We run gait studies with below-knee amputees and fit each device to one wearer.
We need a battery-powered ankle-foot prosthesis, socket included, that drives the foot in pitch and in roll.

1. Five a year. This is a premium product: performance comes before cost.
2. The wearer weighs 75 kg. At push-off, the ground presses with 900 N on the ball of the foot, about 120 mm ahead of the ankle.
3. Pitch torque: 110 N·m peak, 40 N·m sustained. Roll torque: 44 N·m peak, 16 N·m sustained.
4. Travel: 21° toe-down, 9° toe-up, 13.5° of roll each way. Peak unloaded speed: 390°/s in pitch, 900°/s in roll.
5. At most 235 mm from the floor to the underside of the alignment pyramid, and 140 mm wide below the socket. Foot no longer than 280 mm.
6. Mass 3.2 kg, with battery and socket.
7. The lined limb is 111 mm deep and 91 mm wide at 30 mm above its end, and 118 by 95 mm at 65 mm. Our prosthetist aligns with standard pyramid hardware: M6 holes on a 36 mm square, 30 mm tube.
8. The supply is 22.2 V nominal, carried on the device. The battery must be changeable with the socket on the limb. Our stop switch must cut motor power while the computer keeps logging.
9. We need readings of joint torque in both directions, and of motor angle.
10. Losing power in stance must not break the ankle.
11. Use is indoors and dry, in supervised sessions on treadmill and ramps. Our workshop must be able to change wearing parts with hand tools.
12. The maker is a small machining and printing shop. It has no budget for moulds or dies, and no laminating room.

# The design

**What push-off asks for**

Push-off sets nearly everything. 900 N at 122 mm ahead of the joint is 110 N·m, which matches the peak torque asked for. The roll peak is 0.4 of that.

One motor for each axis is the obvious layout. The pitch motor would then carry 110 N·m alone, while the roll motor mostly idles. I prefer two equal drives, left and right, each pulling on the heel through a link. Moving together they pitch the foot; moving against each other they roll it. The ratio of the torques places the links. The heel pin is 35.5 mm behind the joint, so 0.4 × 35.5 = 14 mm each side of the middle. A link then carries 110 / (2 × 0.0355) = 1.55 kN in pitch and 44 / (2 × 0.014) = 1.57 kN in roll. One size of drive serves both.

**From a flat motor to 1.6 kN**

I take a flat outrunner, 87 mm across and 26.5 mm long, at 85 rpm/V. On 22.2 V it runs at 1,887 rpm, or 11,320°/s. For 390°/s the total ratio can be no more than 29:1.

Belts straight to the joint don't survive this. At a pulley radius of 22.3 mm, each of two belts would pull 55 / 0.0223 = 2,470 N, and a 15 mm belt of 5 mm pitch jumps at about 2,250 N. So the belts drive a crank of 9.5 mm throw, and a 44 mm link adds the last factor of about 3.7. The crank needs 15 N·m at most. Its dead centres also bound the travel, at 21.3° toe-down and 9.8° toe-up.

The belts must give 7.9:1. In one stage from a 12-tooth pulley of 3 mm pitch, that takes a 95-tooth wheel 91 mm across. On a crank axis 47 mm above the joint, it would reach down into the heel lugs. Two stages fit: 12 to 44 teeth at 3 mm pitch, then 13 to 28 at 5 mm. The first belt pulls 331 N and the second 672 N, against jump at about 690 and 2,250 N. Both exceed their ratings for continuous duty, so I treat them as wearing parts. One that snaps at push-off could cause a fall: a bench life test must set when they're changed, and sessions need an overhead harness.

With 88% efficiency and 0.095 N·m/A, 110 N·m takes 110 / (2 × 29 × 0.88 × 0.095) = 23 A in each motor. A single pitch motor would need 45 A and make twice the heat in all. The driver is rated at 25 A, with 50 A peak.

**Keeping it narrow**

The motors lie across the ankle, back to back. If both belts ran inboard of the motors, each side would grow by about 15 mm, to some 150 mm overall. So only the first belt runs inboard; the second runs lower down, underneath the motor and within its width but for 1.5 mm.

The housing is a centre plate between two shells, all milled from 7075-T6. At five a year, billet is the sensible start, and the thin walls need the strength. The rooms for motors and belts open toward the parting faces, with round corners for the cutter. Each shell ends in an ear with its pitch trunnion in one piece.

The roof over the motor is only 3.6 mm thick at its crown and 7.4 mm at the pyramid's screws, too little for M6 threads. A 7075 block inside each shell takes the screws, with 10.5 mm of grip. It's a separate piece because the motor has to pass that place on its way in. A rear screw pulls at most 110 / 0.036 / 2 = 1.5 kN.

**Tension without moving the shafts**

The bores are fixed, so the belts need their own adjustment. A 19 mm roller on a steel slide presses on the back of the first belt. For the second I avoid another slide: the pinion runs on an axle with 1 mm of eccentricity, which a key turns from outside. Half a turn changes the belt's path from 199 to 202.8 mm. A cup-point screw locks it.

The crank is held on both sides of the link, by a 30 × 42 × 7 mm bearing in the shell and a 17 × 26 × 5 mm one in the centre plate. The inner bearing takes about 1.1 kN of the link's pull, so it is a full-complement type. Pulley and cheek are pressed together round the link, with a dowel against twist.

**The joint and the foot**

At push-off the links pull the heel up with 3.1 kN and the ground adds 0.9 kN, so the joint carries 4.0 kN. A 7075 cross holds four flanged bushes of 15 mm bore. Each sees about 2,000 / (15 × 7.4) = 18 MPa. A ridge in the foot bracket stops roll at 14°.

The front roll trunnion sits on its own plate; with both trunnions fixed to the bracket, the cross couldn't go in. Two hardened 4 mm dowels carry that plate. They also bend, by my estimate with up to 330 MPa.

Without a laminating room, I buy the carbon foot: a split-toe type, 252 mm long, on two M8 bolts. The pyramid, receiver and tube adapter are bought too. The socket is printed in nylon, with a metal anchor ring so that its screws clamp metal on metal. At 4.5 mm its wall would work near nylon's fatigue limit. I make it 6 mm, which takes 1 − 4.5 / 6 = 25% off the stress, and more where the wall bends, for some 40 g. Caps, stops, battery case and lead bridges are printed in PA12, which needs no tooling.

**Sensing, leads and power**

The link's waist is 11.5 × 5 mm, so 1,560 N gives 27 MPa, or about 380 microstrain in aluminium. That suits a strain bridge. The sum of both links gives pitch torque, the difference gives roll. A magnetic encoder sits over each motor's shaft.

The gauge leads loop out behind the ankle to a tie bar on the centre plate. Printed bridges carry the phase and encoder leads over the rotors' rims, 1.5 mm clear. The drivers sit on the centre plate, behind the motor pulleys. The computer is fed ahead of the stop plug, so it keeps running when the motor rail opens.

There is no brake. A driver that loses its rail shorts its motor's phases, which slows the rotors before the cranks reach their nylon stops. Aluminium posts stand 10° behind the nylon.

**Building it and opening it again**

Both drives are built on the centre plate with slack belts. The joint goes on from below, then each shell closes with its motor already inside. The motor pulley's tip slides into a bearing that stays in the centre plate, and a cone leads its teeth into the slack belt. On each side the second belt is tensioned first, then the first belt.

To change a belt, the carrier and pyramid come off, the idler and axle are released, and the shell lifts away.

**Check against the brief**

- Push-off load: 900 N isn't shown yet for the whole load path. The ears, cross, bracket and crank pins must be worked out for fatigue, and the bought foot's weight class confirmed for 75 kg.
- Peak torque: met by calculation for each axis on its own, at 23 A a motor; not for both peaks at once. Then one first belt would pull about 660 N, too close to its jump, and would have to be wider. Will you ask for both together? Sustained 40 and 16 N·m: to be tested for motor heat.
- Pitch travel: met, 21.3° and 9.8° between dead centres. Roll: missed at the ends of pitch. The full 13.5° is there only from about 16° toe-down to 4° toe-up. A longer crank throw would cure it, but it needs a larger crank bearing and loads belts and motors more: do your studies need that?
- Peak speed: missed in pitch, not shown yet in roll. Before any losses, pitch just reaches 390°/s near 5° toe-down, with nothing to spare; at neutral it is 370°/s. Roll reaches about 940°/s at neutral. Drag takes pitch below 390°/s at 22.2 V, so the motor needs a winding with more rpm/V, which draws more current. Both to be tested.
- Size: met. 210.8 mm to the pyramid, 119.8 mm over the cap screws and under 130 mm with the power leads; foot 252 mm.
- Mass: missed. I estimate 3.7 kg, about 16% over, even with a window in the centre plate and pockets in the shells. Can your studies accept that?
- Limb and alignment hardware: met. Inside, the socket measures 111 × 91 mm at 30 mm above its floor and 118 × 95 mm at 65 mm; the adapters have M6 holes on a 36 mm square and a 30 mm tube.
- Supply and battery change: met. The pack lifts 20 mm and leaves sideways under the calf.
- Stop switch: it cuts the motor rail and the computer stays on. The drivers read the sensors and lose that rail too, so I take a type whose logic also runs from the computer's USB lead, at 0.5 A or less. With 4 A for the computer, that makes 4 + 2 × 0.5 = 5 A, which is all the converter gives, so its heat at full load needs a test. Whether the readings go on is to be tested, and the power-loss test must show that the drivers still short the phases with this feed.
- Readings: provided; torque accuracy to be tested.
- Power loss: missed as it stands, and to be tested on the bench before anyone wears it. I estimate 0.1 J left in the rotors, against about 0.08 J that the nylon takes elastically. The result depends on the motor's inductance. The nylon falls short, so the stop needs a softer cushion in the same 10°, chosen for the energy measured.
- Indoor use: met. The housing is open, so it must stay dry.
- Hand-tool service: met for the belts; missed for the joint's bushes and the links' bearings, which are pressed in. So I supply each device with ready-pressed spares, which go in with hand tools: the cross with its bushes, each crank with its link, gauged and calibrated.
- Shop limits: met, with no moulds, dies or laminating. Cost: not costed.

Other weak spots: the printed socket suits sessions, not daily wear; a lower stress doesn't yet prove its life. The link eyes and the axle's lock screw have no test behind them yet. If one of these fails, the wearer can fall: all three need a cyclic load test before anyone wears them. The model below has neither the stop's softer cushion nor the faster winding; these two, the fatigue sums, the foot's weight class, every test named above, and your answers on combined torque, roll and mass hold up its release.

design.py (build123d, millimetres) builds the pieces and their assembly, and ends with product, the parts list, where each made piece names the folder of its shop programs. Its other words: bodies: what moves as one, the first standing still; joins: how the copies of a body hold; joints: a tree, each at 0 in the pose drawn; lifted: off the floor for this move; stops: copies that meet at the end of a range; loops: pins that close a linkage; couples: gears, screws, belts and cables; cables: drawn only; order: each copy with the way it comes from, and how far; show: about six seconds of the product at work; stands: false if it is held, hung or bolted down; mounted: what a wall, door or bench holds; carries: the load of its use; yearly: how many are made in a year; spec: the ratings, loads, sizes and flows of such a product; drives: what moves each axis; tools: tool points with their payload; tolerances: datums, sizes and fits that matter, by piece. Part 1 of 3:

FILE: design.py
"""Two-axis powered ankle-foot prosthesis.

Two outrunner motors each drive a crank through two timing belts. Links join the cranks to the heel end of the foot:
cranks turning together pitch it, cranks turning against each other roll it.
"""
import functools
import math

from build123d import *


# Side view: (x, y) is rearward and up from the pitch axis. A level is a distance out from the mid-plane.
AXIS_HEIGHT = 54
LEFT, RIGHT = SIDES = (-1, 1)
ORIGIN = (0, 0)
CUT = Mode.SUBTRACT
LEAD_IN = 0.3
RACE_PRESS, JOURNAL_PRESS, SEAT_PRESS, FLANGE_PRESS = 0.015, 0.005, 0.01, 0.08  # interferences on the diameter
SLIP, BOND, END_FLOAT = 0.01, 0.02, 0.2  # each shaft has a sliding seat, so that the shell lifts off
DOWEL_PLAY, DOWEL_POSITION = 0.02, 0.02  # front plate and crank cheek slip over their m6 dowels; the zone in which the holes lie
DOWEL_PRESS = 0.01  # a hardened m6 dowel stays tight in the widest H7 hole

# Centres and linkage
MOTOR = (-4, 109)
IDLER = (-15.5, 91)
# The compound pulley runs on an eccentric axle. Half a turn takes the path of the 200 belt from 199 to 202.8; it is set at 200.9
AXLE, ECCENTRIC, AXLE_ANGLE = (-17, 47), 1, 90
CRANK = (30.7, 47.3)
CRANK_THROW, LINK_LENGTH, ROCKER = 9.5, 44, 35.5
HEEL_PIN = (ROCKER, 0)
LINK_LEVEL = 14
DEAD_CENTRES = (-85.5, 94.5)
PITCH_RANGE, ROLL_RANGE = (-21, 9), (-13.5, 13.5)

# Bearings: bore, outside, width
TIP_BEARING = (5, 13, 4)  # it stays in the centre plate when the motor comes off
IDLER_BEARING = (8, 16, 5)
PINION_BEARING, PINION_SEATS, CUP_PRESS = (8, 12, 12), (6.8, 24.6), 0.02  # drawn-cup needle bearings, one under each belt
CHEEK_BEARING = (17, 26, 5)
CRANK_BEARING = (30, 42, 7)
BUSH, BUSH_FLANGE, BUSH_PRESS = (15, 17, 9), (23, 1), 0.05  # ISO 3547 flanged bush
BUSH_RECESS_D, BUSH_RECESS, BUSH_CHAMFER = 23.6, 0.6, 1
TRUNNION_D, TRUNNION_LENGTH = 14.95, 7.5  # f7 once hard anodised
BALL_BORE, BALL_D, BALL_WIDTH, RACE_D = 8, 13, 8, 16  # GE8C spherical plain bearing
INNER_SEAT, OUTER_SEAT = 0.5, 38.5

# HTD belts: pitch, land to cord, back, groove radius, groove depth, tip radius
HTD3 = dict(pitch=3, cord=0.38, back=1.2, groove=1.05, depth=1.25, tip=0.25)
HTD5 = dict(pitch=5, cord=0.57, back=1.6, groove=1.65, depth=2.2, tip=0.45)
# At 110 N m they pull 331 and 672 N, and would jump at about 690 and 2,250 N. That is over their ratings for continuous duty: they are wearing parts.
MOTOR_TEETH, WHEEL_TEETH, PINION_TEETH, CRANK_TEETH = 12, 44, 13, 28
BELT_WIDTH, FIRST_BELT, SECOND_BELT = 15, 5.2, 22
WHEEL_FACE, PINION_FACE = (5, 20.5), (22, 36.9)

# Housing
PARTING, WEB = 5.5, 2
TOP = 156.8
EAR_INSIDE, SIDE, BELT_COVER, BOSS_FACE, CRANK_FACE, DRUM_FACE, PAD_FACE = 15, 34, 41, 45, 47.5, 52, 53.5
DRUM_R, DRUM_EDGE, BOSS_R, CRANK_BOSS_R, PAD_D = 46, 4, 14.5, 25.8, 40.4
BOSS_RAMP = (-13, 6)  # the crank's boss falls to the pinion's between these
WHEEL_ROOM, BAY_ROOM, MOTOR_ROOM = 22.5, 30, 50
MOTOR_ROOM_R, WHEEL_ROOM_R, PINION_ROOM_R, CRANK_ROOM_R = 44.2, 23.8, 12.9, 24
SIGHT_HOLE_D, PILOT_D, RELIEF = 18, 18, 0.3
SHELL_SCREWS = [(20.5, 152), (-28.5, 152), (-39.5, 66), (-31.5, 24.5), (55.5, 70)]
SHELL_SCREW_SEAT, SCREW_POCKETS = 20.5, (62, 120, 190, 240, 0)  # the pockets open toward these angles
ARM_SCREWS = [(56, 128), (46.5, 132)]
DOWELS = [(1.5, 25.5), (37.5, 136.5)]  # the lower one passes the ears' load to the centre plate
DOWEL_D, DOWEL_LENGTH = 5, 20
SHELL_DOWEL_HOLES = (DOWEL_D, DOWEL_D + 2 * DOWEL_PLAY)  # the lower hole locates; the upper takes up the scatter of their distance
DOWEL_RIB = (DOWELS[0][0], 23.5, -6)  # the floor of the wheel's room rises over it
# The outline runs round these circles (x, y, radius; negative is hollow): at the parting, and at the flat side.
OUTLINE = {
    "crank": ((*CRANK, 26.6), (*CRANK, 26)),
    "waist": ((60, 59.5, -4.5), (59.2, 60, -4.5)),
    "bay foot": ((56, 70.5, 6), (55, 71, 5)),
    "bay head": ((56, 128, 6), (55.5, 128, 4.4)),
    "nape": ((63, 176, -41), (49, 153, -16)),
    "pad rear": ((20.5, 152, 4.8), (-2.5, 112.5, 43.2)),
    "pad front": ((-28.5, 152, 4.8), (-5, 112, 43.7)),
    "drum": ((*MOTOR, 47.2), (*MOTOR, 46.4)),
    "wheel": ((*AXLE, 26), (*AXLE, 20)),
    "chin": ((-31.5, 24.5, 4.8), (-23.5, 31, 7)),
}
# Rows of the shoulder: level, share of the way to the flat side, and the ear between its two hollows.
SHOULDER = [
    (20, 0, [(-28, 9.7, -8), (-1, 6.8, 18.5), (26.5, 11.8, -8)]),
    (23, 0.07, [(-27, 10.3, -8), (-1, 15, 18), (25.4, 12, -8)]),
    (27, 0.26, [(-25, 11, -8.5), (-1, 31, 22), (23.5, 11.8, -8.5)]),
    (31, 0.6, [(-22.5, 11.5, -10), (-1, 38, 23), (20.5, 11.5, -10)]),
    (SIDE, 1, [(-16.5, 11, -13), (0, 43.5, 22), (15, 7.3, -16)]),
]
FRONT_WINDOW = [(83, 5, 12), (118, 5, 23), (106, 5, 22)]  # circles at (height, level)
REAR_WINDOW = dict(low=77, high=121, out=27, r=5)
LINK_WINDOW = dict(front=18, eye=19, lug=23, high=60, out=28, r=14)
SIDE_WINDOW = [(36.5, 88, 13.5), (36.5, 114, 13.5)]
DRUM_VENT = [(-1, 71.5, 4), (8.5, 73.5, 4)]
CHIN_VENT = [(-34, 55, 3.2), (-36.5, 43, 3.2), (-31.5, 41, 3.2), (-30.5, 50, 3.2)]
BELT_VENT = [(-4.5, 29.5, 3.2), (1, 30, 3.2)]
# Lightening: a window in the centre plate, and two pockets inside each shell with the levels of their floors
DRIVER_WINDOW = [(33.5, 70.5, 6), (44, 70.5, 6), (44, 109, 6), (27, 114, 6), (27, 80.5, 6)]
WEDGE_POCKET = ([(-28, 66.5, 5.5), (-12, 60, 5.5), (-28, 76, 5.5)], 32)
BOSS_POCKET = ([(-2.5, 49, 5.5), (1.5, 49, 5.5), (3.5, 57, 5.5), (-4, 56.5, 5.5)], 43.5)

# Motor: flat outrunner, 87 x 26.5
MOTOR_D, ROTOR_FACE, SHAFT_END = 87, 23.5, 48.8
ROTOR_PCD, STATOR_PCD, COILS, SHAFT_BORE = 20, 30, 36, 10
FLANGE_D, FLANGE_LEVEL = 29, 20.5
MOTOR_GROOVE_D, TIP_RELIEF_D, TIP_RELIEF_PCD = 2, 4, 13.7
TIP_JOURNAL_D = 4.97  # g6 once hard anodised: it slides, greased, into the tip bearing
TIP_SHOULDER_D, TOOTH_LEAD = 7.4, 1.3  # a cone leads the teeth into the slack belt

# Encoder and cap
CAP_D, CAP_FACE, CAP_WALL, CAP_SCREW_SEAT = 44, 59, 1.2, 58.5
CAP_SCREWS = [(0, 17), (0, -17)]
ENCODER_D, ENCODER_T, ENCODER_LEAD_D = 28, 1, 2.4
ENCODER_SCREWS = [(0, 11.3), (0, -11.3)]
MAGNET_D, MAGNET_T, HOLDER_D, HOLDER_RIM, HOLDER_SPIGOT = 6, 2.5, 12, 1.5, 4

# Idler, about its own axis
IDLER_D, IDLER_FACE, IDLER_SEATS = 19, (5, 20), (5.5, 12.5)
SLIDE_FACE, SLIDE_TOP, SLIDE_NOSE, SLIDE_TAIL_R, SLIDE_EAR_R = 4.5, 8, -23, 7.5, 3.5  # thin only under the roller
POST_END, POST_SHOULDER_D, POST_ROOT_R, ROLLER_ROOM_D = 17.6, 10, 0.5, 20.4
POST_D = IDLER_BEARING[0] - SLIP  # g6: the inner rings slide on, and the washer leaves them 0.1 of end float
SLIDE_SLOT, SLIDE_SLOT_Y = (-19.5, -8), 11  # 4 back gives the belt 2.7 of slack to close the shell; 3 forward takes up a pitch
SLIDE_SCREW_X = {LEFT: -16.5, RIGHT: -12}  # hexagon heads, for a spanner through the front window
SLIDE_WINDOW, SLIDE_WASHER, IDLER_WASHER = (-20, -13, -6.5, 6.5, 2.7), (3.2, 7, 0.5), (4.3, 9, 0.8)
TENSION_LEVEL, TENSION_LENGTH, TENSION_WINDOW = 3, 16, (-43, -32)

# Compound pulley and crank
WHEEL_SEAT_D, WHEEL_HUB_D, WHEEL_RIM_D, WHEEL_SPIGOT_D, WHEEL_FLANGE_D, PINION_FLANGE_D = 18, 24, 35, 38, 44.5, 23
WHEEL_HUB, WHEEL_WEB, WHEEL_PRESS, FLANGE_T = 5.8, 17.5, 0.02, 1
PINION_COLLAR_D, PINION_RIB_D = 19, 10.5
KEY_W, KEY_LENGTH, KEY_LEVEL, KEY_DEPTH, KEYWAY_DEPTH = 3, 12, 13.5, 1.8, 1.4  # DIN 6885
THRUST_WASHER = (8.2, 17.9, 1)
AXLE_TIP_D, AXLE_HEAD_D, AXLE_END, AXLE_KEY, AXLE_KEY_DEPTH = 5, 12, 44, 4, 3.5
LOCK_LEVEL, LOCK_LENGTH, LOCK_CUP_D = 41.5, 8, 1.4
LOCK_GROOVE_D, LOCK_GROOVE_W = 11.5, 2.5  # the screw's cup bites in a groove, where its burr stays clear of the shell's bore
CHEEK_R, CHEEK, LUG_R, LUG_W, LUG_ROOT_R = 15, (5.8, 9.8), 25.4, 6, 2.2
CRANK_PIN_END, CRANK_FLOOR, CRANK_HOLLOW_D, PIN_ROOT_R = 32, 35, 27, 0.2
CRANK_SHOULDER_D, DRIFT_HOLE, DRIFT_D = 32, (-4.5, 0), 4
CRANK_DOWEL_D, CRANK_DOWEL_LENGTH, CRANK_DOWEL_LEVEL, CRANK_DOWEL_FLOOR = 5, 20, 6, 27
CRANK_DOWEL_R, CRANK_DOWEL_ANGLE = 11.2, 100  # on the side of the crank that the link never sweeps
STOP_R, STOP_FACE, STOP_SCREW_R, STOP_SCREW_ANGLE = (15.6, 23), 9.8, 19.3, 35
STOP_CUSHION, STOP_POST, STOP_POST_BACK = 10, (18, 24.6), 13  # degrees of nylon before the aluminium; the post's sides and back
PIN_PLAY, BALL_SHOULDER_D = 0.02, 10.2
CRANK_PIN_PRESS = 0.04  # the h7 pin stays tight in the widest H7 hole
CRANK_PIN_SEAT_D, CRANK_DOWEL_SEAT_D = BALL_BORE - PIN_PLAY - CRANK_PIN_PRESS, CRANK_DOWEL_D - DOWEL_PRESS

# Link
EYE_R, LINK_WIDTH, LINK_T = 12, 11.5, 5
EYE_T, EYE_FLAT, RACE_SHOULDER_D = 7, 6, 14  # each eye is thick beside its race, and tapers toward both ends to leave room for roll
GAUGE, GAUGE_AT = (8, 7, 0.8), 18
GAUGE_LEAD_D, TIE_W, TIE_T, LINK_TIE_AT = 2.5, 2.5, 1, 26

# Motor driver
DRIVER, DRIVER_SIZE, DRIVER_PITCH, DRIVER_FACE = (35, 98), 46, 39, 13.5
PORT_LEVEL, GAUGE_PORT, ENCODER_PORT = DRIVER_FACE + 3, -12, -7
TIE_BAR, TIE_BAR_SIZE, TIE_BAR_SCREWS = (62, 88.5), (8, 9), [(-2.2, 0), (2.2, 0)]  # on the plate's rear edge

# Two-axis joint and foot bracket
CROSS_FLAT, CROSS_R, CROSS_BALL_R = 14.5, 14, 20
CROSS_ENDS = {-1: 20, 1: 18}  # ahead of the pitch axis and behind it
SEAT_ANGLE, SEAT_DROP = 14, 24
BRACKET_HALF, RAIL_INSIDE, BRACKET_FRONT, LUG_EYE_R = 28, 23.5, -26.5, 7.5
JOINT_GAP, POST_FACE = (end + 0.5 for end in CROSS_ENDS.values())
LINK_SLOT, LINK_SLOT_FLOOR, LINK_SLOT_SLOPE, LINK_SLOT_R = (8, 20), -13, 35, 2  # the eyes still clear it at the roll stops
SILL_REAR, SILL_TOP, PIN_FLAT = -13.5, -12.5, 3.5
CRADLE_REAR, CRADLE_HALF, CRADLE_FLOOR, CRADLE_R = 14.5, 21.5, -17.6, 3
CHANNEL_HALF, GATE_HALF, CHANNEL_FLOOR = 10, 19, -15.6  # under the rear collar, and through the sill, where the cross slides in
ROLL_STOP, RIDGE_R = 14, 25
PLATE_SCREWS, PLATE_SCREW_DEPTH, PLATE_FOOT = [(-16, -21.5), (16, -21.5)], 11, -27
PLATE_DOWELS, PLATE_DOWEL_D, PLATE_DOWEL_LENGTH, PLATE_DOWEL_DEPTH = [(-8, -23), (8, -23)], 4, 10, 4  # they carry the front trunnion's load
SPACER_T = 1.95
FOOT_BOLTS, FOOT_BOLT_D, FOOT_THREAD = [(20, -12.5), (20, 12.5)], 8, 12  # the carbon foot's fixing: two M8, 25 apart, ahead of the links' eyes
BOLT_LEDGE, BOLT_LEDGE_TOP, COLLAR_ROOM_R = (16.5, 34), -9.5, 15.6  # it closes their threads all round

# Carbon foot, in the product's frame
BLADE_T, FOREFOOT_T, HEEL_T, FOREFOOT_ANGLE = 8, 5.5, 6.5, 6
TOE, HEEL, SPLIT_W, SPLIT_END = -180, 72, 1.6, -28
TOE_TIP, TOE_SOLE_T, TOE_SOLE_REAR = [(-150, 35.5, 40), (TOE, 18, 26)], 5, -105
FOREFOOT_BOLT, FOREFOOT_BOLT_Y, SOLE_NUT_LENGTH = (-88, 13.3), 16.5, 10

# Prosthetic pyramid (male, four-hole), its receiver for 30 tube, and the socket
FOUR_HOLE_PITCH, ADAPTER_HALF, ADAPTER_R, ADAPTER_T = 36, 25.5, 7.5, 5  # four-hole prosthetic pattern: M6 on a 36 square
ADAPTER_SCREW_LENGTH, PYRAMID_HOLE_D = 25, 6.4  # one length serves pyramid and socket
DOME_R, DOME_CENTRE = 24.5, -10.4
PYRAMID_NECK, PYRAMID_HEAD, PYRAMID_FLANK = (13, 11), 22, 10
ALIGNMENT = 6  # the socket is set leaning forward
TUBE_D, TUBE_FLOOR, CLAMP_TOP, SOCKET_BASE = 30, 44, 76, 102  # from the dome's centre
GRUB_HEIGHT, CLAMP_SCREW, CLAMP_HALF = 28.2, (-20.5, 66), 9
SOCKET_WALL, SOCKET_FLOOR = 6, 22
ANCHOR_D, ANCHOR_BORE, ANCHOR_T, ANCHOR_EDGE, PILLAR_D = 68, 36, 5, 2, 11
SOCKET_ROWS = [(0, -33, 33, 33), (8, -40, 44, 39), (24, -46, 60, 46), (50, -51.5, 71.5, 51.5), (85, -55, 75, 53.5), (120, -57.5, 76.5, 54.5), (150, -59.5, 77.5, 55.5)]  # height, front, rear, half width

# Roof block: it backs each shell's roof under the pyramid and holds the screws' blind threads. Depths are from the housing's top
BLOCK_T, BLOCK_POST_W, BLOCK_ARCH, BLOCK_FOOT, BLOCK_THREAD = 9, 11, 10, 24.5, (9.5, 23)
BLOCK_SCREW, BLOCK_SCREW_SUNK = (MOTOR[0], FOUR_HOLE_PITCH / 2), 0.2  # x, level; it holds the block until the pyramid is on

# Battery carrier, about the middle of its floor
CARRIER, CARRIER_LEAN = (69, 141), 5
CARRIER_ROWS = [(0, 45, 68), (40, 46.5, 71), (76, 44.5, 69)]  # height, depth, width
CARRIER_R, CARRIER_WALL, KEEL_DEPTH, LID_T = 7, 2.4, 13, 5
PACK, PACK_ROOM = (36, 50, 72), 2  # room on each side for its tolerance and swelling
KEEL_SCREWS = [(1.5, -6), (17.5, -7)]
LID_SCREWS = [(-16.5, -30.5), (24.2, 14)]
BAY_HALF, DOOR_SILL, THUMB_NOTCH = 31.6, 20, (-13, 7, 54)
CARRIER_SEAM, RING_HEIGHT, SPINE_HALF = 46, 58, 3
FACET = (34.2, 38.7)  # the front corners are cut back below the seam: from the middle, at the floor and at the seam
DOOR_PANEL_HALF, DOOR_PANEL_FACE, LID_RELIEF, LID_GROOVE = 11.5, 35.8, 0.6, (12, 16, -29, -7, 1.9)
LINER, CUSHION = (20, 40), (12, 15)
ARM_T, LID_SEAT, FOAM_ROOM, LEAD_HOLE = 2, 2, 2.4, (8, 42)
BOARD, BOARD_CENTRE, BOARD_LEVEL, BOARD_PITCH = (60, 70, 1.6), (-3, 34), 41, (28, 61)
COMPUTER, COMPUTER_CENTRE, COMPUTER_BACK, COMPUTER_PITCH = (58, 83, 1.6), 31, 29, (51, 76)
# Sockets on the power board: the main ones lie at its rear edge, the branches stand on it
# No plug fits a socket of another kind: XT60 for the battery, XT90 for the stop, XT30 for the drivers, VH for the computer.
MAIN_SOCKETS = {"battery": (14, 17.5), "stop": (14, -3)}
BRANCH_SOCKETS = {"left": (-21, -24), "right": (-4, -24), "computer": (22, -21)}
XT60, XT90, XT30, VH, MR30, SIGNAL_PLUG = (15.6, 8.2, 25), (20.8, 10, 36), (10.2, 5.2, 12), (7.9, 8.5, 16.5), (11, 5.5, 21), (10, 4.5, 8)
SOCKET_PINS = {"battery": (7.2, 2.7), "stop": (10.9, 3.8), "left": (5, 1.8), "right": (5, 1.8), "computer": (3.96, 1.7)}  # pitch, plated hole

# Lead bridge in the side window; its lengths run along the phase connector, from where that starts
BRIDGE_DECK, BRIDGE_ENDS, BRIDGE_RAMP, BRIDGE_HALF = (45.5, 47.5), (-10, 18), (7, 1.2), 8  # 1.5 over the rotor's rim
BRIDGE_WALL, BRIDGE_WALL_TOP, BRIDGE_WALL_END, BRIDGE_KNEE, BRIDGE_TIE_AT = 2.2, 51, 10, (3, 41), 7
BRIDGE_FOOT, BRIDGE_FOOT_T, BRIDGE_SCREWS = (50.2, 59, 87, 119.5), 4, [(54.5, 90.5), (54.5, 116)]
PHASE_PLUG, ENCODER_PLUG = ((41, 108), BRIDGE_DECK[1] + MR30[1] / 2, -20), ((73, 81), 45, -15)  # where it starts, level, slope


# ---------------------------------------------------------------- geometry helpers
def polar(radius, angle, about=ORIGIN):
    return (about[0] + radius * math.cos(math.radians(angle)), about[1] + radius * math.sin(math.radians(angle)))


def heading(a, b):
    return math.degrees(math.atan2(b[1] - a[1], b[0] - a[0]))


def bolt_circle(diameter, count=4, start=45, about=ORIGIN):
    return [polar(diameter / 2, start + 360 * k / count, about) for k in range(count)]


def corners(across, along, about=ORIGIN):
    return [(about[0] + i * across / 2, about[1] + k * along / 2) for i in SIDES for k in SIDES]


def shifted(points, by):
    return [(x + by[0], y + by[1]) for x, y in points]


def wraps(circles):
    """For a taut band, anticlockwise round circles: the normal at which it meets each, and the angle that it wraps."""
    leaves = [heading(a, b) - math.degrees(math.acos((a[2] - b[2]) / math.dist(a[:2], b[:2]))) for a, b in zip(circles, circles[1:] + circles[:1])]
    return [(on, (off - on) % 360 if c[2] > 0 else -((on - off) % 360)) for c, on, off in zip(circles, leaves[-1:] + leaves, leaves)]


def band(circles):
    """The face inside such a band: arcs and their tangents."""
    arcs = [[polar(c[2], on + wrap * k / 2, c) for k in range(3)] for c, (on, wrap) in zip(circles, wraps(circles))]
    with BuildSketch() as sketch:
        with BuildLine():
            for arc, following in zip(arcs, arcs[1:] + arcs[:1]):
                ThreePointArc(*arc)
                Line(arc[2], following[0])
        make_face()
    return sketch.sketch


def panel(x0, x1, y0, y1, radius=0):
    with BuildSketch() as sketch:
        with Locations(((x0 + x1) / 2, (y0 + y1) / 2)):
            RectangleRounded(abs(x1 - x0), abs(y1 - y0), radius) if radius else Rectangle(abs(x1 - x0), abs(y1 - y0))
    return sketch.sketch


def figure(*points):
    """A polygon; a third number rounds that corner."""
    with BuildSketch() as sketch:
        Polygon(*[p[:2] for p in points], align=None)
        for p in points:
            if len(p) > 2:
                fillet(sketch.vertices().sort_by_distance((*p[:2], 0))[0], p[2])
    return sketch.sketch


def layer(sketch, start, end, mode=Mode.ADD, plane=Plane.XY):
    """Extrudes a sketch between two heights over a plane."""
    return extrude(plane.offset(start) * sketch, amount=end - start, dir=plane.z_dir, mode=mode)


def rounds(points, diameter, start, end, mode=Mode.ADD, plane=Plane.XY):
    """Round bosses or holes between two heights over a plane."""
    with Locations(*[plane.location * Pos(x, y, (start + end) / 2) for x, y in points]):
        Cylinder(diameter / 2, abs(end - start), mode=mode)


def turned(profile, points=(ORIGIN,), mode=Mode.ADD, plane=Plane.XY):
    """Revolves a profile of (diameter, height) about each point."""
    section = Plane.XZ * figure(*[(d / 2, *rest) for d, *rest in profile])
    for x, y in points:
        place = plane.location * Pos(x, y)
        revolve(place * section, Axis(place.position, plane.z_dir), mode=mode)


def seat(diameter, mouth, floor, lead=LEAD_IN):
    """Profile of a bore with its lead-in, or of a countersunk hole."""
    return [(0, mouth), (diameter + 2 * lead, mouth), (diameter, mouth + math.copysign(lead, floor - mouth)), (diameter, floor), (0, floor)]


def journal_d(bearing):
    """The shaft under a bearing, k5."""
    return bearing[0] + JOURNAL_PRESS


def float_d(bearing):
    """The bore round a floating outer ring, H7."""
    return bearing[1] + SLIP


def seat_d(bearing):
    """The bore round a bearing, M7."""
    return bearing[1] - SEAT_PRESS


def ring_split(bearing):
    return round(bearing[0] + 0.32 * (bearing[1] - bearing[0]), 1)


def trunnion(root, way):
    """Profile of a stub that runs in a joint bush."""
    end = root + way * TRUNNION_LENGTH
    return [(0, root), (TRUNNION_D, root), (TRUNNION_D, end - way * LEAD_IN), (TRUNNION_D - 2 * LEAD_IN, end), (0, end)]


def pitch_r(teeth, belt):
    return teeth * belt["pitch"] / (2 * math.pi)


def tip_d(teeth, belt):
    return round(2 * (pitch_r(teeth, belt) - belt["cord"]), 2)


def toothed(teeth, belt):
    """Outline of a timing pulley, with a groove on +x."""
    groove_at = tip_d(teeth, belt) / 2 - belt["depth"] + belt["groove"]
    tip_at = tip_d(teeth, belt) / 2 - belt["tip"]
    apart = belt["groove"] + belt["tip"] + 0.04
    flank = math.degrees(math.acos((groove_at**2 + tip_at**2 - apart**2) / (2 * groove_at * tip_at)))
    gap = [(tip_at, -flank, belt["tip"]), (groove_at, 0, -belt["groove"]), (tip_at, flank, belt["tip"])]
    return band([(*polar(at, 360 * k / teeth + turn), r) for k in range(teeth) for at, turn, r in gap])


def belt_teeth(path, belt, groove_angle):
    """Each tooth along a belt's cord as (point, outward normal, index of the pulley or None), in step with a groove of the first pulley."""
    arcs, teeth = wraps(path), []
    ahead = math.radians(groove_angle - arcs[0][0]) * path[0][2] % belt["pitch"]
    for k, (circle, (on, wrap)) in enumerate(zip(path, arcs)):
        following, off = path[(k + 1) % len(path)], on + wrap
        arc = math.radians(wrap) * circle[2]
        leaves = polar(circle[2], off, circle)
        span = math.dist(leaves, polar(following[2], off, following))
        while ahead < arc + span:
            normal = on + math.degrees(ahead / circle[2])
            teeth.append((polar(circle[2], normal, circle), normal, k) if ahead < arc else (polar(ahead - arc, off + 90, leaves), off, None))
            ahead += belt["pitch"]
        ahead -= arc + span
    return teeth


# ---------------------------------------------------------------- the pose, worked out
COMPOUND, AXLE_TOP = polar(ECCENTRIC, AXLE_ANGLE, AXLE), AXLE_END - END_FLOAT
REACH = math.dist(CRANK, HEEL_PIN)
CRANK_ANGLE = heading(CRANK, HEEL_PIN) + math.degrees(math.acos((CRANK_THROW**2 + REACH**2 - LINK_LENGTH**2) / (2 * CRANK_THROW * REACH)))
CRANK_PIN = polar(CRANK_THROW, CRANK_ANGLE, CRANK)
LINK_ANGLE = heading(HEEL_PIN, CRANK_PIN)
STOP_ANGLE = sum(DEAD_CENTRES) / 2 + 180
FIRST_PATH = [(*COMPOUND, pitch_r(WHEEL_TEETH, HTD3)), (*MOTOR, pitch_r(MOTOR_TEETH, HTD3)), (*IDLER, -(IDLER_D / 2 + HTD3["back"] - HTD3["cord"]))]
SECOND_PATH = [(*CRANK, pitch_r(CRANK_TEETH, HTD5)), (*COMPOUND, pitch_r(PINION_TEETH, HTD5))]
COMPOUND_ANGLE = next(normal for _, normal, pulley in belt_teeth(SECOND_PATH, HTD5, CRANK_ANGLE) if pulley == 1)
ROTOR_ANGLE = next(normal for _, normal, pulley in belt_teeth(FIRST_PATH, HTD3, COMPOUND_ANGLE) if pulley == 1)
STOP_SCREWS = [polar(STOP_SCREW_R, STOP_ANGLE + k * STOP_SCREW_ANGLE, CRANK) for k in SIDES]
CRANK_DOWELS = [polar(CRANK_DOWEL_R, k * CRANK_DOWEL_ANGLE) for k in SIDES]  # one hole serves the left crank, the other the right
PLATE_SEATS = [(MOTOR, TIP_BEARING, seat_d(TIP_BEARING)), (CRANK, CHEEK_BEARING, float_d(CHEEK_BEARING))]  # centre, bearing, bore
DRIVER_SCREWS = corners(DRIVER_PITCH, DRIVER_PITCH, DRIVER)
STATOR_SCREWS = bolt_circle(STATOR_PCD, about=MOTOR)
SLIDE_SCREWS = {side: shifted([(SLIDE_SCREW_X[side], k * SLIDE_SLOT_Y) for k in SIDES], IDLER) for side in SIDES}
FOUR_HOLES = corners(FOUR_HOLE_PITCH, FOUR_HOLE_PITCH)
PYRAMID_SCREWS = [(MOTOR[0] + x, level) for x, level in FOUR_HOLES if level > 0]  # x, level
MOTOR_GROOVES = bolt_circle(tip_d(MOTOR_TEETH, HTD3) - 2 * HTD3["depth"] + MOTOR_GROOVE_D, MOTOR_TEETH, 0)
TIP_RELIEFS = bolt_circle(TIP_RELIEF_PCD, MOTOR_TEETH, 0)
TIP_SHOULDER = INNER_SEAT + TIP_BEARING[2] + END_FLOAT
BALL_FACES = (LINK_LEVEL - BALL_WIDTH / 2, LINK_LEVEL + BALL_WIDTH / 2)

SEAT = Plane(Rot(0, -SEAT_ANGLE, 0) * Pos(0, 0, -SEAT_DROP))  # the bracket's underside, from the pitch axis
SLOT_PLANE = Plane(Pos(ROCKER, 0, 0) * Rot(0, LINK_SLOT_SLOPE, 0) * Plane.YZ.location)
ANKLE = Pos(0, 0, AXIS_HEIGHT)
BLADE_SEAT = Plane(ANKLE * SEAT.location)
FOREFOOT = Plane(Pos(FOREFOOT_BOLT[0], 0, FOREFOOT_BOLT[1]) * Rot(0, -FOREFOOT_ANGLE, 0))
FOREFOOT_BOLTS = [(0, k * FOREFOOT_BOLT_Y) for k in SIDES]
PYRAMID = ANKLE * Pos(MOTOR[0], 0, TOP)
PYLON = PYRAMID * Pos(0, 0, DOME_CENTRE) * Rot(0, -ALIGNMENT, 0)
CASE = ANKLE * Pos(CARRIER[0], 0, CARRIER[1]) * Rot(0, CARRIER_LEAN, 0)
BOARD_PLANE = Plane((BOARD_CENTRE[0], -BOARD_LEVEL, BOARD_CENTRE[1]), (1, 0, 0), (0, -1, 0))
COMPUTER_PLANE = Plane((COMPUTER_BACK, 0, COMPUTER_CENTRE), (0, 1, 0), (1, 0, 0))
KEEL_POINTS = [polar(math.hypot(*p), heading(ORIGIN, p) - CARRIER_LEAN, CARRIER) for p in KEEL_SCREWS]
ARM_OUTLINE = [(*ARM_SCREWS[1], 4.5), (*ARM_SCREWS[0], 5), (*KEEL_POINTS[1], 5), (*KEEL_POINTS[0], 5)]
TIED_LEAD = (-(MR30[0] + ENCODER_LEAD_D) / 2, BRIDGE_WALL_TOP + ENCODER_LEAD_D / 2)  # the encoder's lead on the bridge: across, level
CARRIER_TOP = CARRIER_ROWS[-1][0]
FLIP = Rot(180, 0, 0)


def at(side, point, level, angle=0):
    """A place on one side of the ankle, with z pointing out and x turned up by angle."""
    x, z = polar(1, angle)
    return Plane((point[0], side * level, AXIS_HEIGHT + point[1]), (x, 0, z), (0, side, 0)).location


def grub_place(quarter):
    """In the receiver: z runs out along one of its four set screws, which rise toward the pyramid."""
    return Rot(0, 0, 90 * quarter) * Pos(0, 0, GRUB_HEIGHT) * Rot(0, 90 + PYRAMID_FLANK, 0)


def grub_tip(quarter, tip_r=3.4):
    """How far out that screw's tip stands when it bears on the pyramid's flank."""
    screw = Plane(PYLON * grub_place(quarter))
    flank = Plane(PYRAMID * Rot(0, 0, 90 * quarter) * Pos(PYRAMID_NECK[0] / 2, 0, PYRAMID_NECK[1]) * Rot(0, 90 + PYRAMID_FLANK, 0))
    square = screw.z_dir.dot(flank.z_dir)
    return ((flank.origin - screw.origin).dot(flank.z_dir) + tip_r * math.sqrt(1 - square**2)) / square


# ---------------------------------------------------------------- housing
def shell_outline(share, underside):
    return band([tuple(a + (b - a) * share for a, b in zip(*ends)) for ends in OUTLINE.values()] + underside)


def raised(circles, face, edge):
    """A boss on the shell's flat side, with a rounded edge."""
    with BuildPart() as boss:
        layer(band(circles), SIDE, face) if len(circles) > 1 else rounds([circles[0][:2]], 2 * circles[0][2], SIDE, face)
        fillet(boss.edges().group_by(Axis.Z)[-1], edge)
    return boss.part


@functools.cache
def make_left_shell():
    under_drum = (*MOTOR, DRUM_R - 0.2)
    drum = raised([(*MOTOR, DRUM_R)], DRUM_FACE, DRUM_EDGE)
    belt_cover = raised([(*AXLE, BOSS_R - 0.2), (*CRANK, CRANK_BOSS_R - 0.2)], BELT_COVER, 1.5)
    pinion_boss = raised([under_drum, (-26, 63.8, -3.6), (*AXLE, BOSS_R), (-0.8, 36.5, -4.2), (14, 48, 10)], BOSS_FACE, 1)
    crank_blank = raised([under_drum, (-6, 59.3, -3.6), (-12, 48, 2), (-0.8, 36.5, -4), (*CRANK, CRANK_BOSS_R), (37, 78, -4)], CRANK_FACE, 1)
    with BuildPart() as crank_boss:
        add(crank_blank)
        foot, head = BOSS_RAMP
        layer(figure((2 * foot - head, 2 * BOSS_FACE - CRANK_FACE), (head, CRANK_FACE), (head, DRUM_FACE), (2 * foot - head, DRUM_FACE)), -MOTOR[1], 0, CUT, Plane.XZ)
    with BuildPart() as shell:
        # Skin: an upright wall, the shoulder that flows into the ear, then drum and bosses
        layer(shell_outline(*SHOULDER[0][1:]), PARTING, SHOULDER[0][0])
        loft([Pos(0, 0, level) * shell_outline(share, ear) for level, share, ear in SHOULDER])
        for boss in (drum, belt_cover, pinion_boss, crank_boss.part):
            add(boss)
        rounds([MOTOR], PAD_D, DRUM_FACE, PAD_FACE)
        # Rooms for motor, belts and driver
        with BuildPart(mode=CUT) as motor_room:
            rounds([MOTOR], 2 * MOTOR_ROOM_R, PARTING, MOTOR_ROOM)
            fillet(motor_room.edges().group_by(Axis.Z)[-1], 1.5)
        layer(band([(*AXLE, WHEEL_ROOM_R), DOWEL_RIB, (27, 47, 23), (34, 84, 14), (-12, 84, 23), (-39.5, 66, -4.5)]), PARTING, WHEEL_ROOM, CUT)
        layer(band([(*AXLE, PINION_ROOM_R), (*CRANK, CRANK_ROOM_R)]), PARTING, OUTER_SEAT, CUT)
        layer(band([(-7, 63, 6), (21, 72, 6)]), PARTING, OUTER_SEAT, CUT)
        layer(panel(14, 59.5, 74, 122, 3.5), PARTING, WHEEL_ROOM, CUT)
        layer(panel(14, 58, 75.5, 122, 5.5), PARTING, BAY_ROOM, CUT)
        rounds([CRANK], 2 * LUG_R + 1.2, PARTING, STOP_FACE + 0.7, CUT)
        for pocket, floor in (WEDGE_POCKET, BOSS_POCKET):
            layer(band(pocket), WHEEL_ROOM, floor, CUT)
        # The ear's inner face and its trunnion
        layer(figure((-32, 18), (-32, -20), (30, -20), (30, 21), (-22, 21, 10)), PARTING, EAR_INSIDE, CUT)
        turned(trunnion(EAR_INSIDE, -1))
        # Windows
        layer(band(FRONT_WINDOW), -60, -31, CUT, Plane.YZ)
        w = REAR_WINDOW
        layer(panel(w["low"], w["high"], -w["out"], w["out"], w["r"]), 50, 70, CUT, Plane.YZ)
        w = LINK_WINDOW
        layer(panel(0, w["high"], -w["out"], w["out"], w["r"]), CRANK[0], 70, CUT, Plane.YZ)
        layer(panel(w["front"], 45, 15, 32, 3.5), PARTING, w["eye"], CUT)
        layer(panel(w["lug"], 45, 12, 32, 5.2), PARTING, w["out"], CUT)  # the bracket's lug rises here at full toe-down with roll
        for window in (SIDE_WINDOW, DRUM_VENT, CHIN_VENT, BELT_VENT):
            layer(band(window), PARTING if window is SIDE_WINDOW else WHEEL_ROOM, PAD_FACE, CUT)
        # The axle's seat, with a hole for the key that turns it and a thread from below for its lock
        turned(seat(AXLE_HEAD_D, OUTER_SEAT, AXLE_END), [AXLE], CUT)
        rounds([AXLE], AXLE_KEY + 1, AXLE_END, BOSS_FACE, CUT)
        rounds([(AXLE[0], LOCK_LEVEL)], 3, -AXLE[1], BOSS_R + 1 - AXLE[1], CUT, Plane.XZ)
        # The crank bearing's seat, relieved behind the inner ring, and the motor's pilot
        floor = OUTER_SEAT + CRANK_BEARING[2] + END_FLOAT
        turned(seat(float_d(CRANK_BEARING), OUTER_SEAT, floor), [CRANK], CUT)
        rounds([CRANK], CRANK_BEARING[1] - 4, floor, floor + RELIEF, CUT)
        turned(seat(SIGHT_HOLE_D, CRANK_FACE, OUTER_SEAT, 0.8), [CRANK], CUT)
        turned(seat(PILOT_D, MOTOR_ROOM, PAD_FACE), [MOTOR], CUT)
        # Screws and dowels
        turned(seat(4.5, PAD_FACE, MOTOR_ROOM, 2.25), STATOR_SCREWS, CUT)
        rounds(shifted(CAP_SCREWS, MOTOR), 2.5, MOTOR_ROOM, PAD_FACE, CUT)
        rounds(shifted(ENCODER_SCREWS, MOTOR), 2, MOTOR_ROOM, PAD_FACE, CUT)
        rounds(BRIDGE_SCREWS, 2.5, BAY_ROOM, SIDE, CUT)
        rounds(SHELL_SCREWS + ARM_SCREWS, 3.4, PARTING, SIDE, CUT)
        for screw, outward in zip(SHELL_SCREWS, SCREW_POCKETS):
            layer(band([(*screw, 3.1), (*polar(7, outward, screw), 3.4)]), SHELL_SCREW_SEAT, SIDE + 1, CUT)
        for place, size in zip(DOWELS, SHELL_DOWEL_HOLES):
            turned(seat(size, PARTING, DOWEL_LENGTH / 2 + 1), [place], CUT)
        rounds(PYRAMID_SCREWS, PYRAMID_HOLE_D, -TOP, BLOCK_ARCH - TOP, CUT, Plane.XZ)
        turned(seat(3.4, -TOP, BLOCK_ARCH - TOP, 1.66 + BLOCK_SCREW_SUNK), [BLOCK_SCREW], CUT, Plane.XZ)
    return shell.part


def make_right_shell():
    left = make_left_shell()
    with BuildPart() as shell:
        add(left)
        mirror(about=Plane.XZ, mode=Mode.REPLACE)
    return shell.part


def make_roof_block():
    """An arch with two posts. It is a piece of its own because the motor must go into the shell first."""
    inner, outer = ((FOUR_HOLE_PITCH + k * BLOCK_POST_W) / 2 for k in SIDES)
    half = [(inner, TOP - BLOCK_ARCH, 4.5), (inner, TOP - BLOCK_FOOT, 3), (outer, TOP - BLOCK_FOOT, 3), (outer, TOP)]
    posts, (mouth, floor) = [(x, BLOCK_T / 2) for x, _ in PYRAMID_SCREWS], BLOCK_THREAD
    with BuildPart() as block:
        layer(Pos(MOTOR[0], 0) * figure(*half, *[(-x, *rest) for x, *rest in reversed(half)]), 0, BLOCK_T)
        rounds([MOTOR], 2 * MOTOR_ROOM_R, 0, BLOCK_T, Mode.INTERSECT)
        rounds(posts, PYRAMID_HOLE_D, -TOP, mouth - TOP, CUT, Plane.XZ)
        rounds(posts, 6, -TOP, floor - TOP, CUT, Plane.XZ)
        rounds([(BLOCK_SCREW[0], BLOCK_T / 2)], 3, -TOP, BLOCK_ARCH - TOP, CUT, Plane.XZ)
    return block.part


def stop_posts(more=0):
    """The two aluminium posts behind the nylon stop, about the crank; each face lies where the lug's flank would after the cushion."""
    face = lambda y: LUG_W / 2 / math.cos(math.radians(STOP_CUSHION)) + y * math.tan(math.radians(STOP_CUSHION)) - more
    inner, outer, back = STOP_POST[0] - more, STOP_POST[1] + more, STOP_POST_BACK + more
    outline = [(face(inner), inner), (back, inner), (back, outer), (face(outer), outer)]
    return [figure(*[(x, k * y, 1) for x, y in outline[::k]]) for k in SIDES]


def make_centre_plate():
    tension_y = IDLER[1]
    with BuildPart() as plate:
        layer(shell_outline(0, [(-22, 11, -10)]), -PARTING, PARTING)
        # Both faces are pocketed to a web, inside the rim and between the bosses
        pocket = band([
            (*MOTOR, 44.5), (-44, 101, 4), (TENSION_WINDOW[0] - 4, tension_y, -4), (-40.5, 76, 3.5), (-40, 66.5, -5), (*AXLE, WHEEL_ROOM_R), (1.5, 42, 5.5),
            (*CRANK, -23.5), (11, 70, 3.5), (15.5, 78.5, -3.5), (25, 79, 3.5), (45, 79, 3.5), (54.5, 78.5, -3.5), (56, 87, 3.5), (56, 109, 3.5), (54.5, 117.5, -3.5),
            (44, 121, 4), (41, 132.5, -6)])
        for start, end in ((WEB, PARTING), (-PARTING, -WEB)):
            layer(pocket, start, end, CUT)
        rounds([MOTOR], 18, -SLIDE_FACE, SLIDE_FACE)
        rounds([AXLE], 20, -PARTING, PARTING)
        for post in stop_posts():
            layer(Pos(*CRANK) * Rot(0, 0, STOP_ANGLE) * post, -STOP_FACE, STOP_FACE)
        rounds([DRIVER_SCREWS[1]], 7, -PARTING, PARTING)
        # Lightening windows, and the one into which the tension screws stand
        layer(band(DRIVER_WINDOW), -PARTING, PARTING, CUT)
        layer(band([(-27, 69, 4), (-2, 69, 4), (2, 90, 5)]), -WEB, WEB, CUT)
        layer(panel(*TENSION_WINDOW, tension_y - 3.5, tension_y + 3.5, 2.2), -PARTING, PARTING, CUT)
        # Seats back to back: the left and the right one carry separate shafts
        for centre, bearing, bore in PLATE_SEATS:
            rounds([centre], bearing[1] - 3, -PARTING, PARTING, CUT)
            for side in SIDES:
                turned(seat(bore, side * (INNER_SEAT + bearing[2]), side * INNER_SEAT), [centre], CUT)
        for side in SIDES:
            turned(seat(AXLE_TIP_D, side * PARTING, 0), [AXLE], CUT)
        rounds(shifted(TIE_BAR_SCREWS, (TIE_BAR[1], 0)), 2, TIE_BAR[0] - 6, TIE_BAR[0], CUT, Plane.YZ)
        rounds(SHELL_SCREWS + ARM_SCREWS + SLIDE_SCREWS[LEFT] + SLIDE_SCREWS[RIGHT], 3, -PARTING, PARTING, CUT)
        rounds(STOP_SCREWS + DRIVER_SCREWS, 2.5, -PARTING, PARTING, CUT)
        rounds(DOWELS, DOWEL_D - DOWEL_PRESS, -PARTING, PARTING, CUT)
        rounds([(tension_y, side * TENSION_LEVEL) for side in SIDES], 3, -55, -38, CUT, Plane.YZ)
    return plate.part

def make_encoder_cap():
    inside = CAP_FACE - CAP_WALL
    with BuildPart() as cap:
        rounds([ORIGIN], CAP_D, DRUM_FACE + 0.2, CAP_FACE)
        fillet(cap.edges().group_by(Axis.Z)[-1], 1)
        rounds([ORIGIN], PAD_D + 0.6, DRUM_FACE, inside, CUT)
        for x, y in CAP_SCREWS:
            layer(panel(x - 3, x + 3, y - math.copysign(2.6, y), y + math.copysign(4, y), 1), PAD_FACE, inside)
        rounds(CAP_SCREWS, 2.9, PAD_FACE, CAP_FACE, CUT)
        rounds(CAP_SCREWS, 5, CAP_SCREW_SEAT, CAP_FACE, CUT)
        layer(panel(18, 24, -ENCODER_LEAD_D / 2, ENCODER_LEAD_D / 2), DRUM_FACE, inside, CUT)  # holds the lead snugly where it leaves
    return cap.part


def make_encoder_board():
    with BuildPart() as board:
        rounds([ORIGIN], ENCODER_D, 0, ENCODER_T)
        rounds(ENCODER_SCREWS, 2.2, 0, ENCODER_T, CUT)
    return board.part


# ---------------------------------------------------------------- motor and first stage
def make_stator():
    with BuildPart() as stator:
        turned([(15.1, 27), (26, 27), (26, 38), (54, 38), (54, 31), (61, 31), (61, 41), (40, 41), (40, MOTOR_ROOM), (PILOT_D - 0.05, MOTOR_ROOM),
                (PILOT_D - 0.05, MOTOR_ROOM + 1), (15.1, MOTOR_ROOM + 1)])
        layer(panel(18, 30, -5, 5, 1), 45, 49.5)  # outlet of the phase leads
        rounds(bolt_circle(STATOR_PCD), 4, MOTOR_ROOM - 7, MOTOR_ROOM, CUT)
    return stator.part


def make_winding():
    with BuildPart() as winding:
        turned([(61, 31), (64, 31), (64, 41), (61, 41)])
        coil = layer(panel(-2.3, 2.3, 26.2, 44, 2), 31, 39, Mode.PRIVATE, Plane.YZ)
        with PolarLocations(0, COILS):
            add(coil)
    return winding.part


def make_rotor():
    bell = ROTOR_FACE + 2
    with BuildPart() as rotor:
        turned([(0, ROTOR_FACE), (MOTOR_D - 2, ROTOR_FACE), (MOTOR_D, ROTOR_FACE + 1), (MOTOR_D, 44), (80, 44), (80, bell), (25, bell), (25, 26.8), (15, 26.8),
                (15, SHAFT_END), (0, SHAFT_END)])
        for k in range(6):
            layer(Rot(0, 0, 60 * k) * band([(21, 0, 5), (*polar(36.5, -21), 3), (3, 0, 36.6), (*polar(36.5, 21), 3)]), ROTOR_FACE, bell, CUT)
        rounds(bolt_circle(ROTOR_PCD), 3, ROTOR_FACE, 26.8, CUT)
        rounds([ORIGIN], SHAFT_BORE, ROTOR_FACE, SHAFT_END, CUT)
    return rotor.part


def magnet_holder_profile():
    """A plug for the motor's hollow shaft, whose pocket centres the magnet under the sensor."""
    spigot, pocket, foot, rim = SHAFT_BORE - 2 * BOND, MAGNET_D + 0.1, SHAFT_END - HOLDER_SPIGOT, SHAFT_END + HOLDER_RIM
    return [(0, SHAFT_END), (pocket, SHAFT_END), (pocket, rim), (HOLDER_D, rim), (HOLDER_D, SHAFT_END), (spigot, SHAFT_END), (spigot, foot + LEAD_IN), (spigot - 2 * LEAD_IN, foot), (0, foot)]


def make_magnet_holder():
    return revolved(magnet_holder_profile())


def motor_pulley_profile(over_teeth, lead=TOOTH_LEAD):
    journal = TIP_JOURNAL_D
    return [(0, INNER_SEAT), (journal - 2 * LEAD_IN, INNER_SEAT), (journal, INNER_SEAT + LEAD_IN), (journal, TIP_SHOULDER), (TIP_SHOULDER_D, TIP_SHOULDER),
            (over_teeth, TIP_SHOULDER + lead), (over_teeth, FLANGE_LEVEL), (FLANGE_D, FLANGE_LEVEL), (FLANGE_D, ROTOR_FACE), (9.97, ROTOR_FACE),
            (9.97, ROTOR_FACE + 1.2), (9.37, ROTOR_FACE + 1.5), (0, ROTOR_FACE + 1.5)]


def make_motor_pulley():
    with BuildPart() as pulley:
        turned(motor_pulley_profile(tip_d(MOTOR_TEETH, HTD3)))
        rounds(MOTOR_GROOVES, MOTOR_GROOVE_D, TIP_SHOULDER, FLANGE_LEVEL, CUT)  # round grooves
        for relief in TIP_RELIEFS:
            rounds([relief], TIP_RELIEF_D, TIP_SHOULDER, FLANGE_LEVEL, CUT)
        turned(seat(3.4, FLANGE_LEVEL, ROTOR_FACE, 1.66), bolt_circle(ROTOR_PCD), CUT)
    return pulley.part


def timing_belt(path, belt, groove_angle):
    tooth_r = belt["groove"] - 0.2
    with BuildPart() as made:
        layer(band([(x, y, r - belt["cord"] + belt["back"]) for x, y, r in path]), 0, BELT_WIDTH)
        layer(band([(x, y, r - belt["cord"]) for x, y, r in path]), 0, BELT_WIDTH, CUT)
        rounds([polar(belt["groove"] - belt["cord"] - belt["depth"], normal, point) for point, normal, _ in belt_teeth(path, belt, groove_angle)], 2 * tooth_r, 0, BELT_WIDTH)
    return made.part


def make_first_belt():
    return timing_belt(FIRST_PATH, HTD3, COMPOUND_ANGLE)


def make_second_belt():
    return timing_belt(SECOND_PATH, HTD5, CRANK_ANGLE)


def make_idler_slide():
    """A thick steel foot, in whose hollow the roller stands. With 365 N in the belt, the roller leans 0.2 degrees."""
    post, ear = POST_D, SLIDE_EAR_R
    half = [(SLIDE_SLOT[1], SLIDE_SLOT_Y, ear), (SLIDE_NOSE + ear, SLIDE_SLOT_Y, ear)]
    with BuildPart() as slide:
        layer(band([(0, 0, SLIDE_TAIL_R), *half, *[(x, -y, r) for x, y, r in reversed(half)]]), WEB, SLIDE_TOP)
        turned([(0, IDLER_SEATS[0]), (POST_SHOULDER_D, IDLER_SEATS[0]), (POST_SHOULDER_D, SLIDE_FACE, POST_ROOT_R), (ROLLER_ROOM_D, SLIDE_FACE, POST_ROOT_R),
                (ROLLER_ROOM_D, SLIDE_TOP), (0, SLIDE_TOP)], mode=CUT)
        turned([(0, IDLER_SEATS[0]), (post, IDLER_SEATS[0]), (post, POST_END - LEAD_IN), (post - 2 * LEAD_IN, POST_END), (0, POST_END)])
        for k in SIDES:
            layer(band([(x, k * SLIDE_SLOT_Y, 1.7) for x in SLIDE_SLOT]), WEB, SLIDE_TOP, CUT)
        layer(panel(*SLIDE_WINDOW), WEB, SLIDE_TOP, CUT)
        rounds([ORIGIN], 4, POST_END - 10, POST_END, CUT)
    return slide.part


def idler_roller_profile():
    (start, end), bore = IDLER_FACE, seat_d(IDLER_BEARING)
    rib = (IDLER_SEATS[0] + IDLER_BEARING[2], IDLER_SEATS[1])
    return [(bore + 0.6, start), (IDLER_D - 0.4, start), (IDLER_D, start + 0.2), (IDLER_D, end - 0.2), (IDLER_D - 0.4, end), (bore + 0.6, end), (bore, end - LEAD_IN),
            (bore, rib[1]), (bore - 2, rib[1]), (bore - 2, rib[0]), (bore, rib[0]), (bore, start + LEAD_IN)]


def revolved(profile):
    with BuildPart() as piece:
        turned(profile)
    return piece.part


def ring_profile(bore, outside, start, end):
    return [(bore, start), (outside, start), (outside, end), (bore, end)]


def make_idler_roller():
    return revolved(idler_roller_profile())


# ---------------------------------------------------------------- compound pulley
def make_wheel():
    start, end = WHEEL_FACE
    with BuildPart() as wheel:
        layer(toothed(WHEEL_TEETH, HTD3), start, end)
        rounds([ORIGIN], WHEEL_SPIGOT_D + FLANGE_PRESS, start - 1.5, start)
        rounds([ORIGIN], WHEEL_RIM_D, start - 1.5, WHEEL_WEB, CUT)
        rounds([ORIGIN], WHEEL_HUB_D, WHEEL_HUB, WHEEL_WEB)
        turned(seat(WHEEL_SEAT_D, end, WHEEL_HUB), mode=CUT)
        layer(panel(0, WHEEL_SEAT_D / 2 + KEYWAY_DEPTH, -KEY_W / 2, KEY_W / 2), WHEEL_HUB, end, CUT)
    return wheel.part


def inner_flange_profile():
    face, back = WHEEL_FACE[0], WHEEL_FACE[0] - 1.5
    return [(WHEEL_SPIGOT_D, back), (WHEEL_FLANGE_D, back), (WHEEL_FLANGE_D, face - 0.4), (WHEEL_FLANGE_D - 3, face), (WHEEL_SPIGOT_D + 0.4, face), (WHEEL_SPIGOT_D, face - 0.2)]


def middle_flange_profile():
    face, back = WHEEL_FACE[1], WHEEL_FACE[1] + FLANGE_T
    return [(WHEEL_SEAT_D, face), (WHEEL_FLANGE_D - 3, face), (WHEEL_FLANGE_D, face + 0.2), (WHEEL_FLANGE_D, back), (WHEEL_SEAT_D, back)]


def outer_flange_profile():
    """It guides the second belt, and its hub is the pinion's outer thrust washer."""
    hub, face, back, bore = PINION_FACE[1], PINION_FACE[1] + 0.3, OUTER_SEAT - END_FLOAT, THRUST_WASHER[0]
    return [(bore, hub), (15, hub), (15, face), (PINION_FLANGE_D, face), (PINION_FLANGE_D, back), (bore, back)]


def make_inner_flange():
    return revolved(inner_flange_profile())


def make_middle_flange():
    return revolved(middle_flange_profile())


def make_outer_flange():
    return revolved(outer_flange_profile())


def make_axle():
    """Its needle track lies on z; tip and head, which turn in the housing, stand aside by the eccentricity."""
    track, tip, head, aside = PINION_BEARING[0] - SLIP, AXLE_TIP_D - PIN_PLAY, AXLE_HEAD_D - PIN_PLAY, [(-ECCENTRIC, 0)]
    near, far = (LOCK_LEVEL + k * LOCK_GROOVE_W / 2 for k in SIDES)
    with BuildPart() as axle:
        turned([(0, PARTING), (track - 2 * LEAD_IN, PARTING), (track, PARTING + LEAD_IN), (track, OUTER_SEAT), (0, OUTER_SEAT)])
        turned([(0, INNER_SEAT), (tip - 2 * LEAD_IN, INNER_SEAT), (tip, INNER_SEAT + LEAD_IN), (tip, PARTING), (0, PARTING)], aside)
        turned([(0, OUTER_SEAT), (head, OUTER_SEAT), (head, AXLE_TOP - LEAD_IN), (head - 2 * LEAD_IN, AXLE_TOP), (0, AXLE_TOP)], aside)
        turned([(LOCK_GROOVE_D, near), (AXLE_HEAD_D, near), (AXLE_HEAD_D, far), (LOCK_GROOVE_D, far)], aside, CUT)
        hex_socket(AXLE_KEY, AXLE_TOP, AXLE_KEY_DEPTH, aside[0])
    return axle.part


def pinion_shaft_profile(over_teeth):
    """The outside, from the inner end."""
    wheel_seat, start, shoulder = WHEEL_SEAT_D + WHEEL_PRESS, PARTING + THRUST_WASHER[2], WHEEL_FACE[1] + FLANGE_T
    return [(0, start), (wheel_seat - 2 * LEAD_IN, start), (wheel_seat, start + LEAD_IN), (wheel_seat, shoulder), (PINION_COLLAR_D, shoulder), (PINION_COLLAR_D, PINION_FACE[0]),
            (over_teeth, PINION_FACE[0]), (over_teeth, PINION_FACE[1]), (0, PINION_FACE[1])]


def pinion_bore_profile():
    """Two seats, and the rib between them against which the needle bearings are pressed."""
    bore, start, end = PINION_BEARING[1] - CUP_PRESS, PARTING + THRUST_WASHER[2], PINION_FACE[1]
    rib = (PINION_SEATS[0] + PINION_BEARING[2], PINION_SEATS[1])
    return [(0, start), (bore + 2 * LEAD_IN, start), (bore, start + LEAD_IN), (bore, rib[0]), (PINION_RIB_D, rib[0]), (PINION_RIB_D, rib[1]), (bore, rib[1]),
            (bore, end - LEAD_IN), (bore + 2 * LEAD_IN, end), (0, end)]


def key_outline():
    return band([(0, KEY_LEVEL + k * (KEY_LENGTH - KEY_W) / 2, KEY_W / 2) for k in SIDES])


def make_pinion_shaft():
    with BuildPart() as shaft:
        turned(pinion_shaft_profile(15))
        layer(toothed(PINION_TEETH, HTD5), *PINION_FACE)
        turned(pinion_bore_profile(), mode=CUT)
        layer(key_outline(), WHEEL_SEAT_D / 2 - KEY_DEPTH, WHEEL_SEAT_D, CUT, Plane.YZ)
    return shaft.part


def make_key():
    floor = WHEEL_SEAT_D / 2 - KEY_DEPTH
    with BuildPart() as key:
        layer(key_outline(), floor, floor + KEY_W, plane=Plane.YZ)
    return key.part


# ---------------------------------------------------------------- crank and link
def make_crank_pulley():
    journal, end, pin = journal_d(CRANK_BEARING), OUTER_SEAT + CRANK_BEARING[2], [(CRANK_THROW, 0)]
    with BuildPart() as pulley:
        layer(toothed(CRANK_TEETH, HTD5), *PINION_FACE)
        turned([(0, BALL_FACES[1] + 0.5), (2 * CHEEK_R, BALL_FACES[1] + 0.5), (2 * CHEEK_R, PINION_FACE[0]), (CRANK_SHOULDER_D, PINION_FACE[0]),
                (CRANK_SHOULDER_D, OUTER_SEAT), (journal, OUTER_SEAT), (journal, end - LEAD_IN), (journal - 2 * LEAD_IN, end), (0, end)])
        rounds(pin, BALL_SHOULDER_D, BALL_FACES[1], PINION_FACE[0])
        rounds([ORIGIN], CRANK_HOLLOW_D, CRANK_FLOOR, end, CUT)
        # The crank pin is pressed in, and a dowel keeps the cheek from turning about it; a drift through the small hole parts them again
        turned(seat(CRANK_PIN_SEAT_D, BALL_FACES[1], CRANK_PIN_END + 0.8), pin, CUT)
        turned(seat(CRANK_DOWEL_SEAT_D, BALL_FACES[1] + 0.5, CRANK_DOWEL_FLOOR), CRANK_DOWELS, CUT)
        rounds([DRIFT_HOLE], DRIFT_D, BALL_FACES[1], CRANK_FLOOR, CUT)
        rounds(pin, 4.5, CRANK_PIN_END, CRANK_FLOOR, CUT)
    return pulley.part


def make_crank_cheek():
    journal, pin_d, pin = journal_d(CHEEK_BEARING), BALL_BORE - PIN_PLAY, [(CRANK_THROW, 0)]
    with BuildPart() as cheek:
        turned([(0, INNER_SEAT), (journal - 2 * LEAD_IN, INNER_SEAT), (journal, INNER_SEAT + LEAD_IN), (journal, PARTING), (19, PARTING), (19, CHEEK[0]), (0, CHEEK[0])])
        # The disc, with the lug that meets the stop
        flank = LUG_W / 2 + LUG_ROOT_R
        root = math.sqrt((CHEEK_R + LUG_ROOT_R + 0.1)**2 - flank**2)
        layer(band([(0, 0, CHEEK_R), (root, -flank, -LUG_ROOT_R), (LUG_R - 1, 1 - LUG_W / 2, 1), (LUG_R - 1, LUG_W / 2 - 1, 1), (root, flank, -LUG_ROOT_R)]), *CHEEK)
        turned([(0, CHEEK[1]), (BALL_SHOULDER_D, CHEEK[1]), (BALL_SHOULDER_D, BALL_FACES[0]), (pin_d, BALL_FACES[0], PIN_ROOT_R), (pin_d, CRANK_PIN_END - LEAD_IN),
                (pin_d - 2 * LEAD_IN, CRANK_PIN_END), (0, CRANK_PIN_END)], pin)
        rounds(pin, 4, CRANK_PIN_END - 10, CRANK_PIN_END, CUT)
        turned(seat(CRANK_DOWEL_D + DOWEL_PLAY, CHEEK[1], PARTING), CRANK_DOWELS, CUT)
    return cheek.part
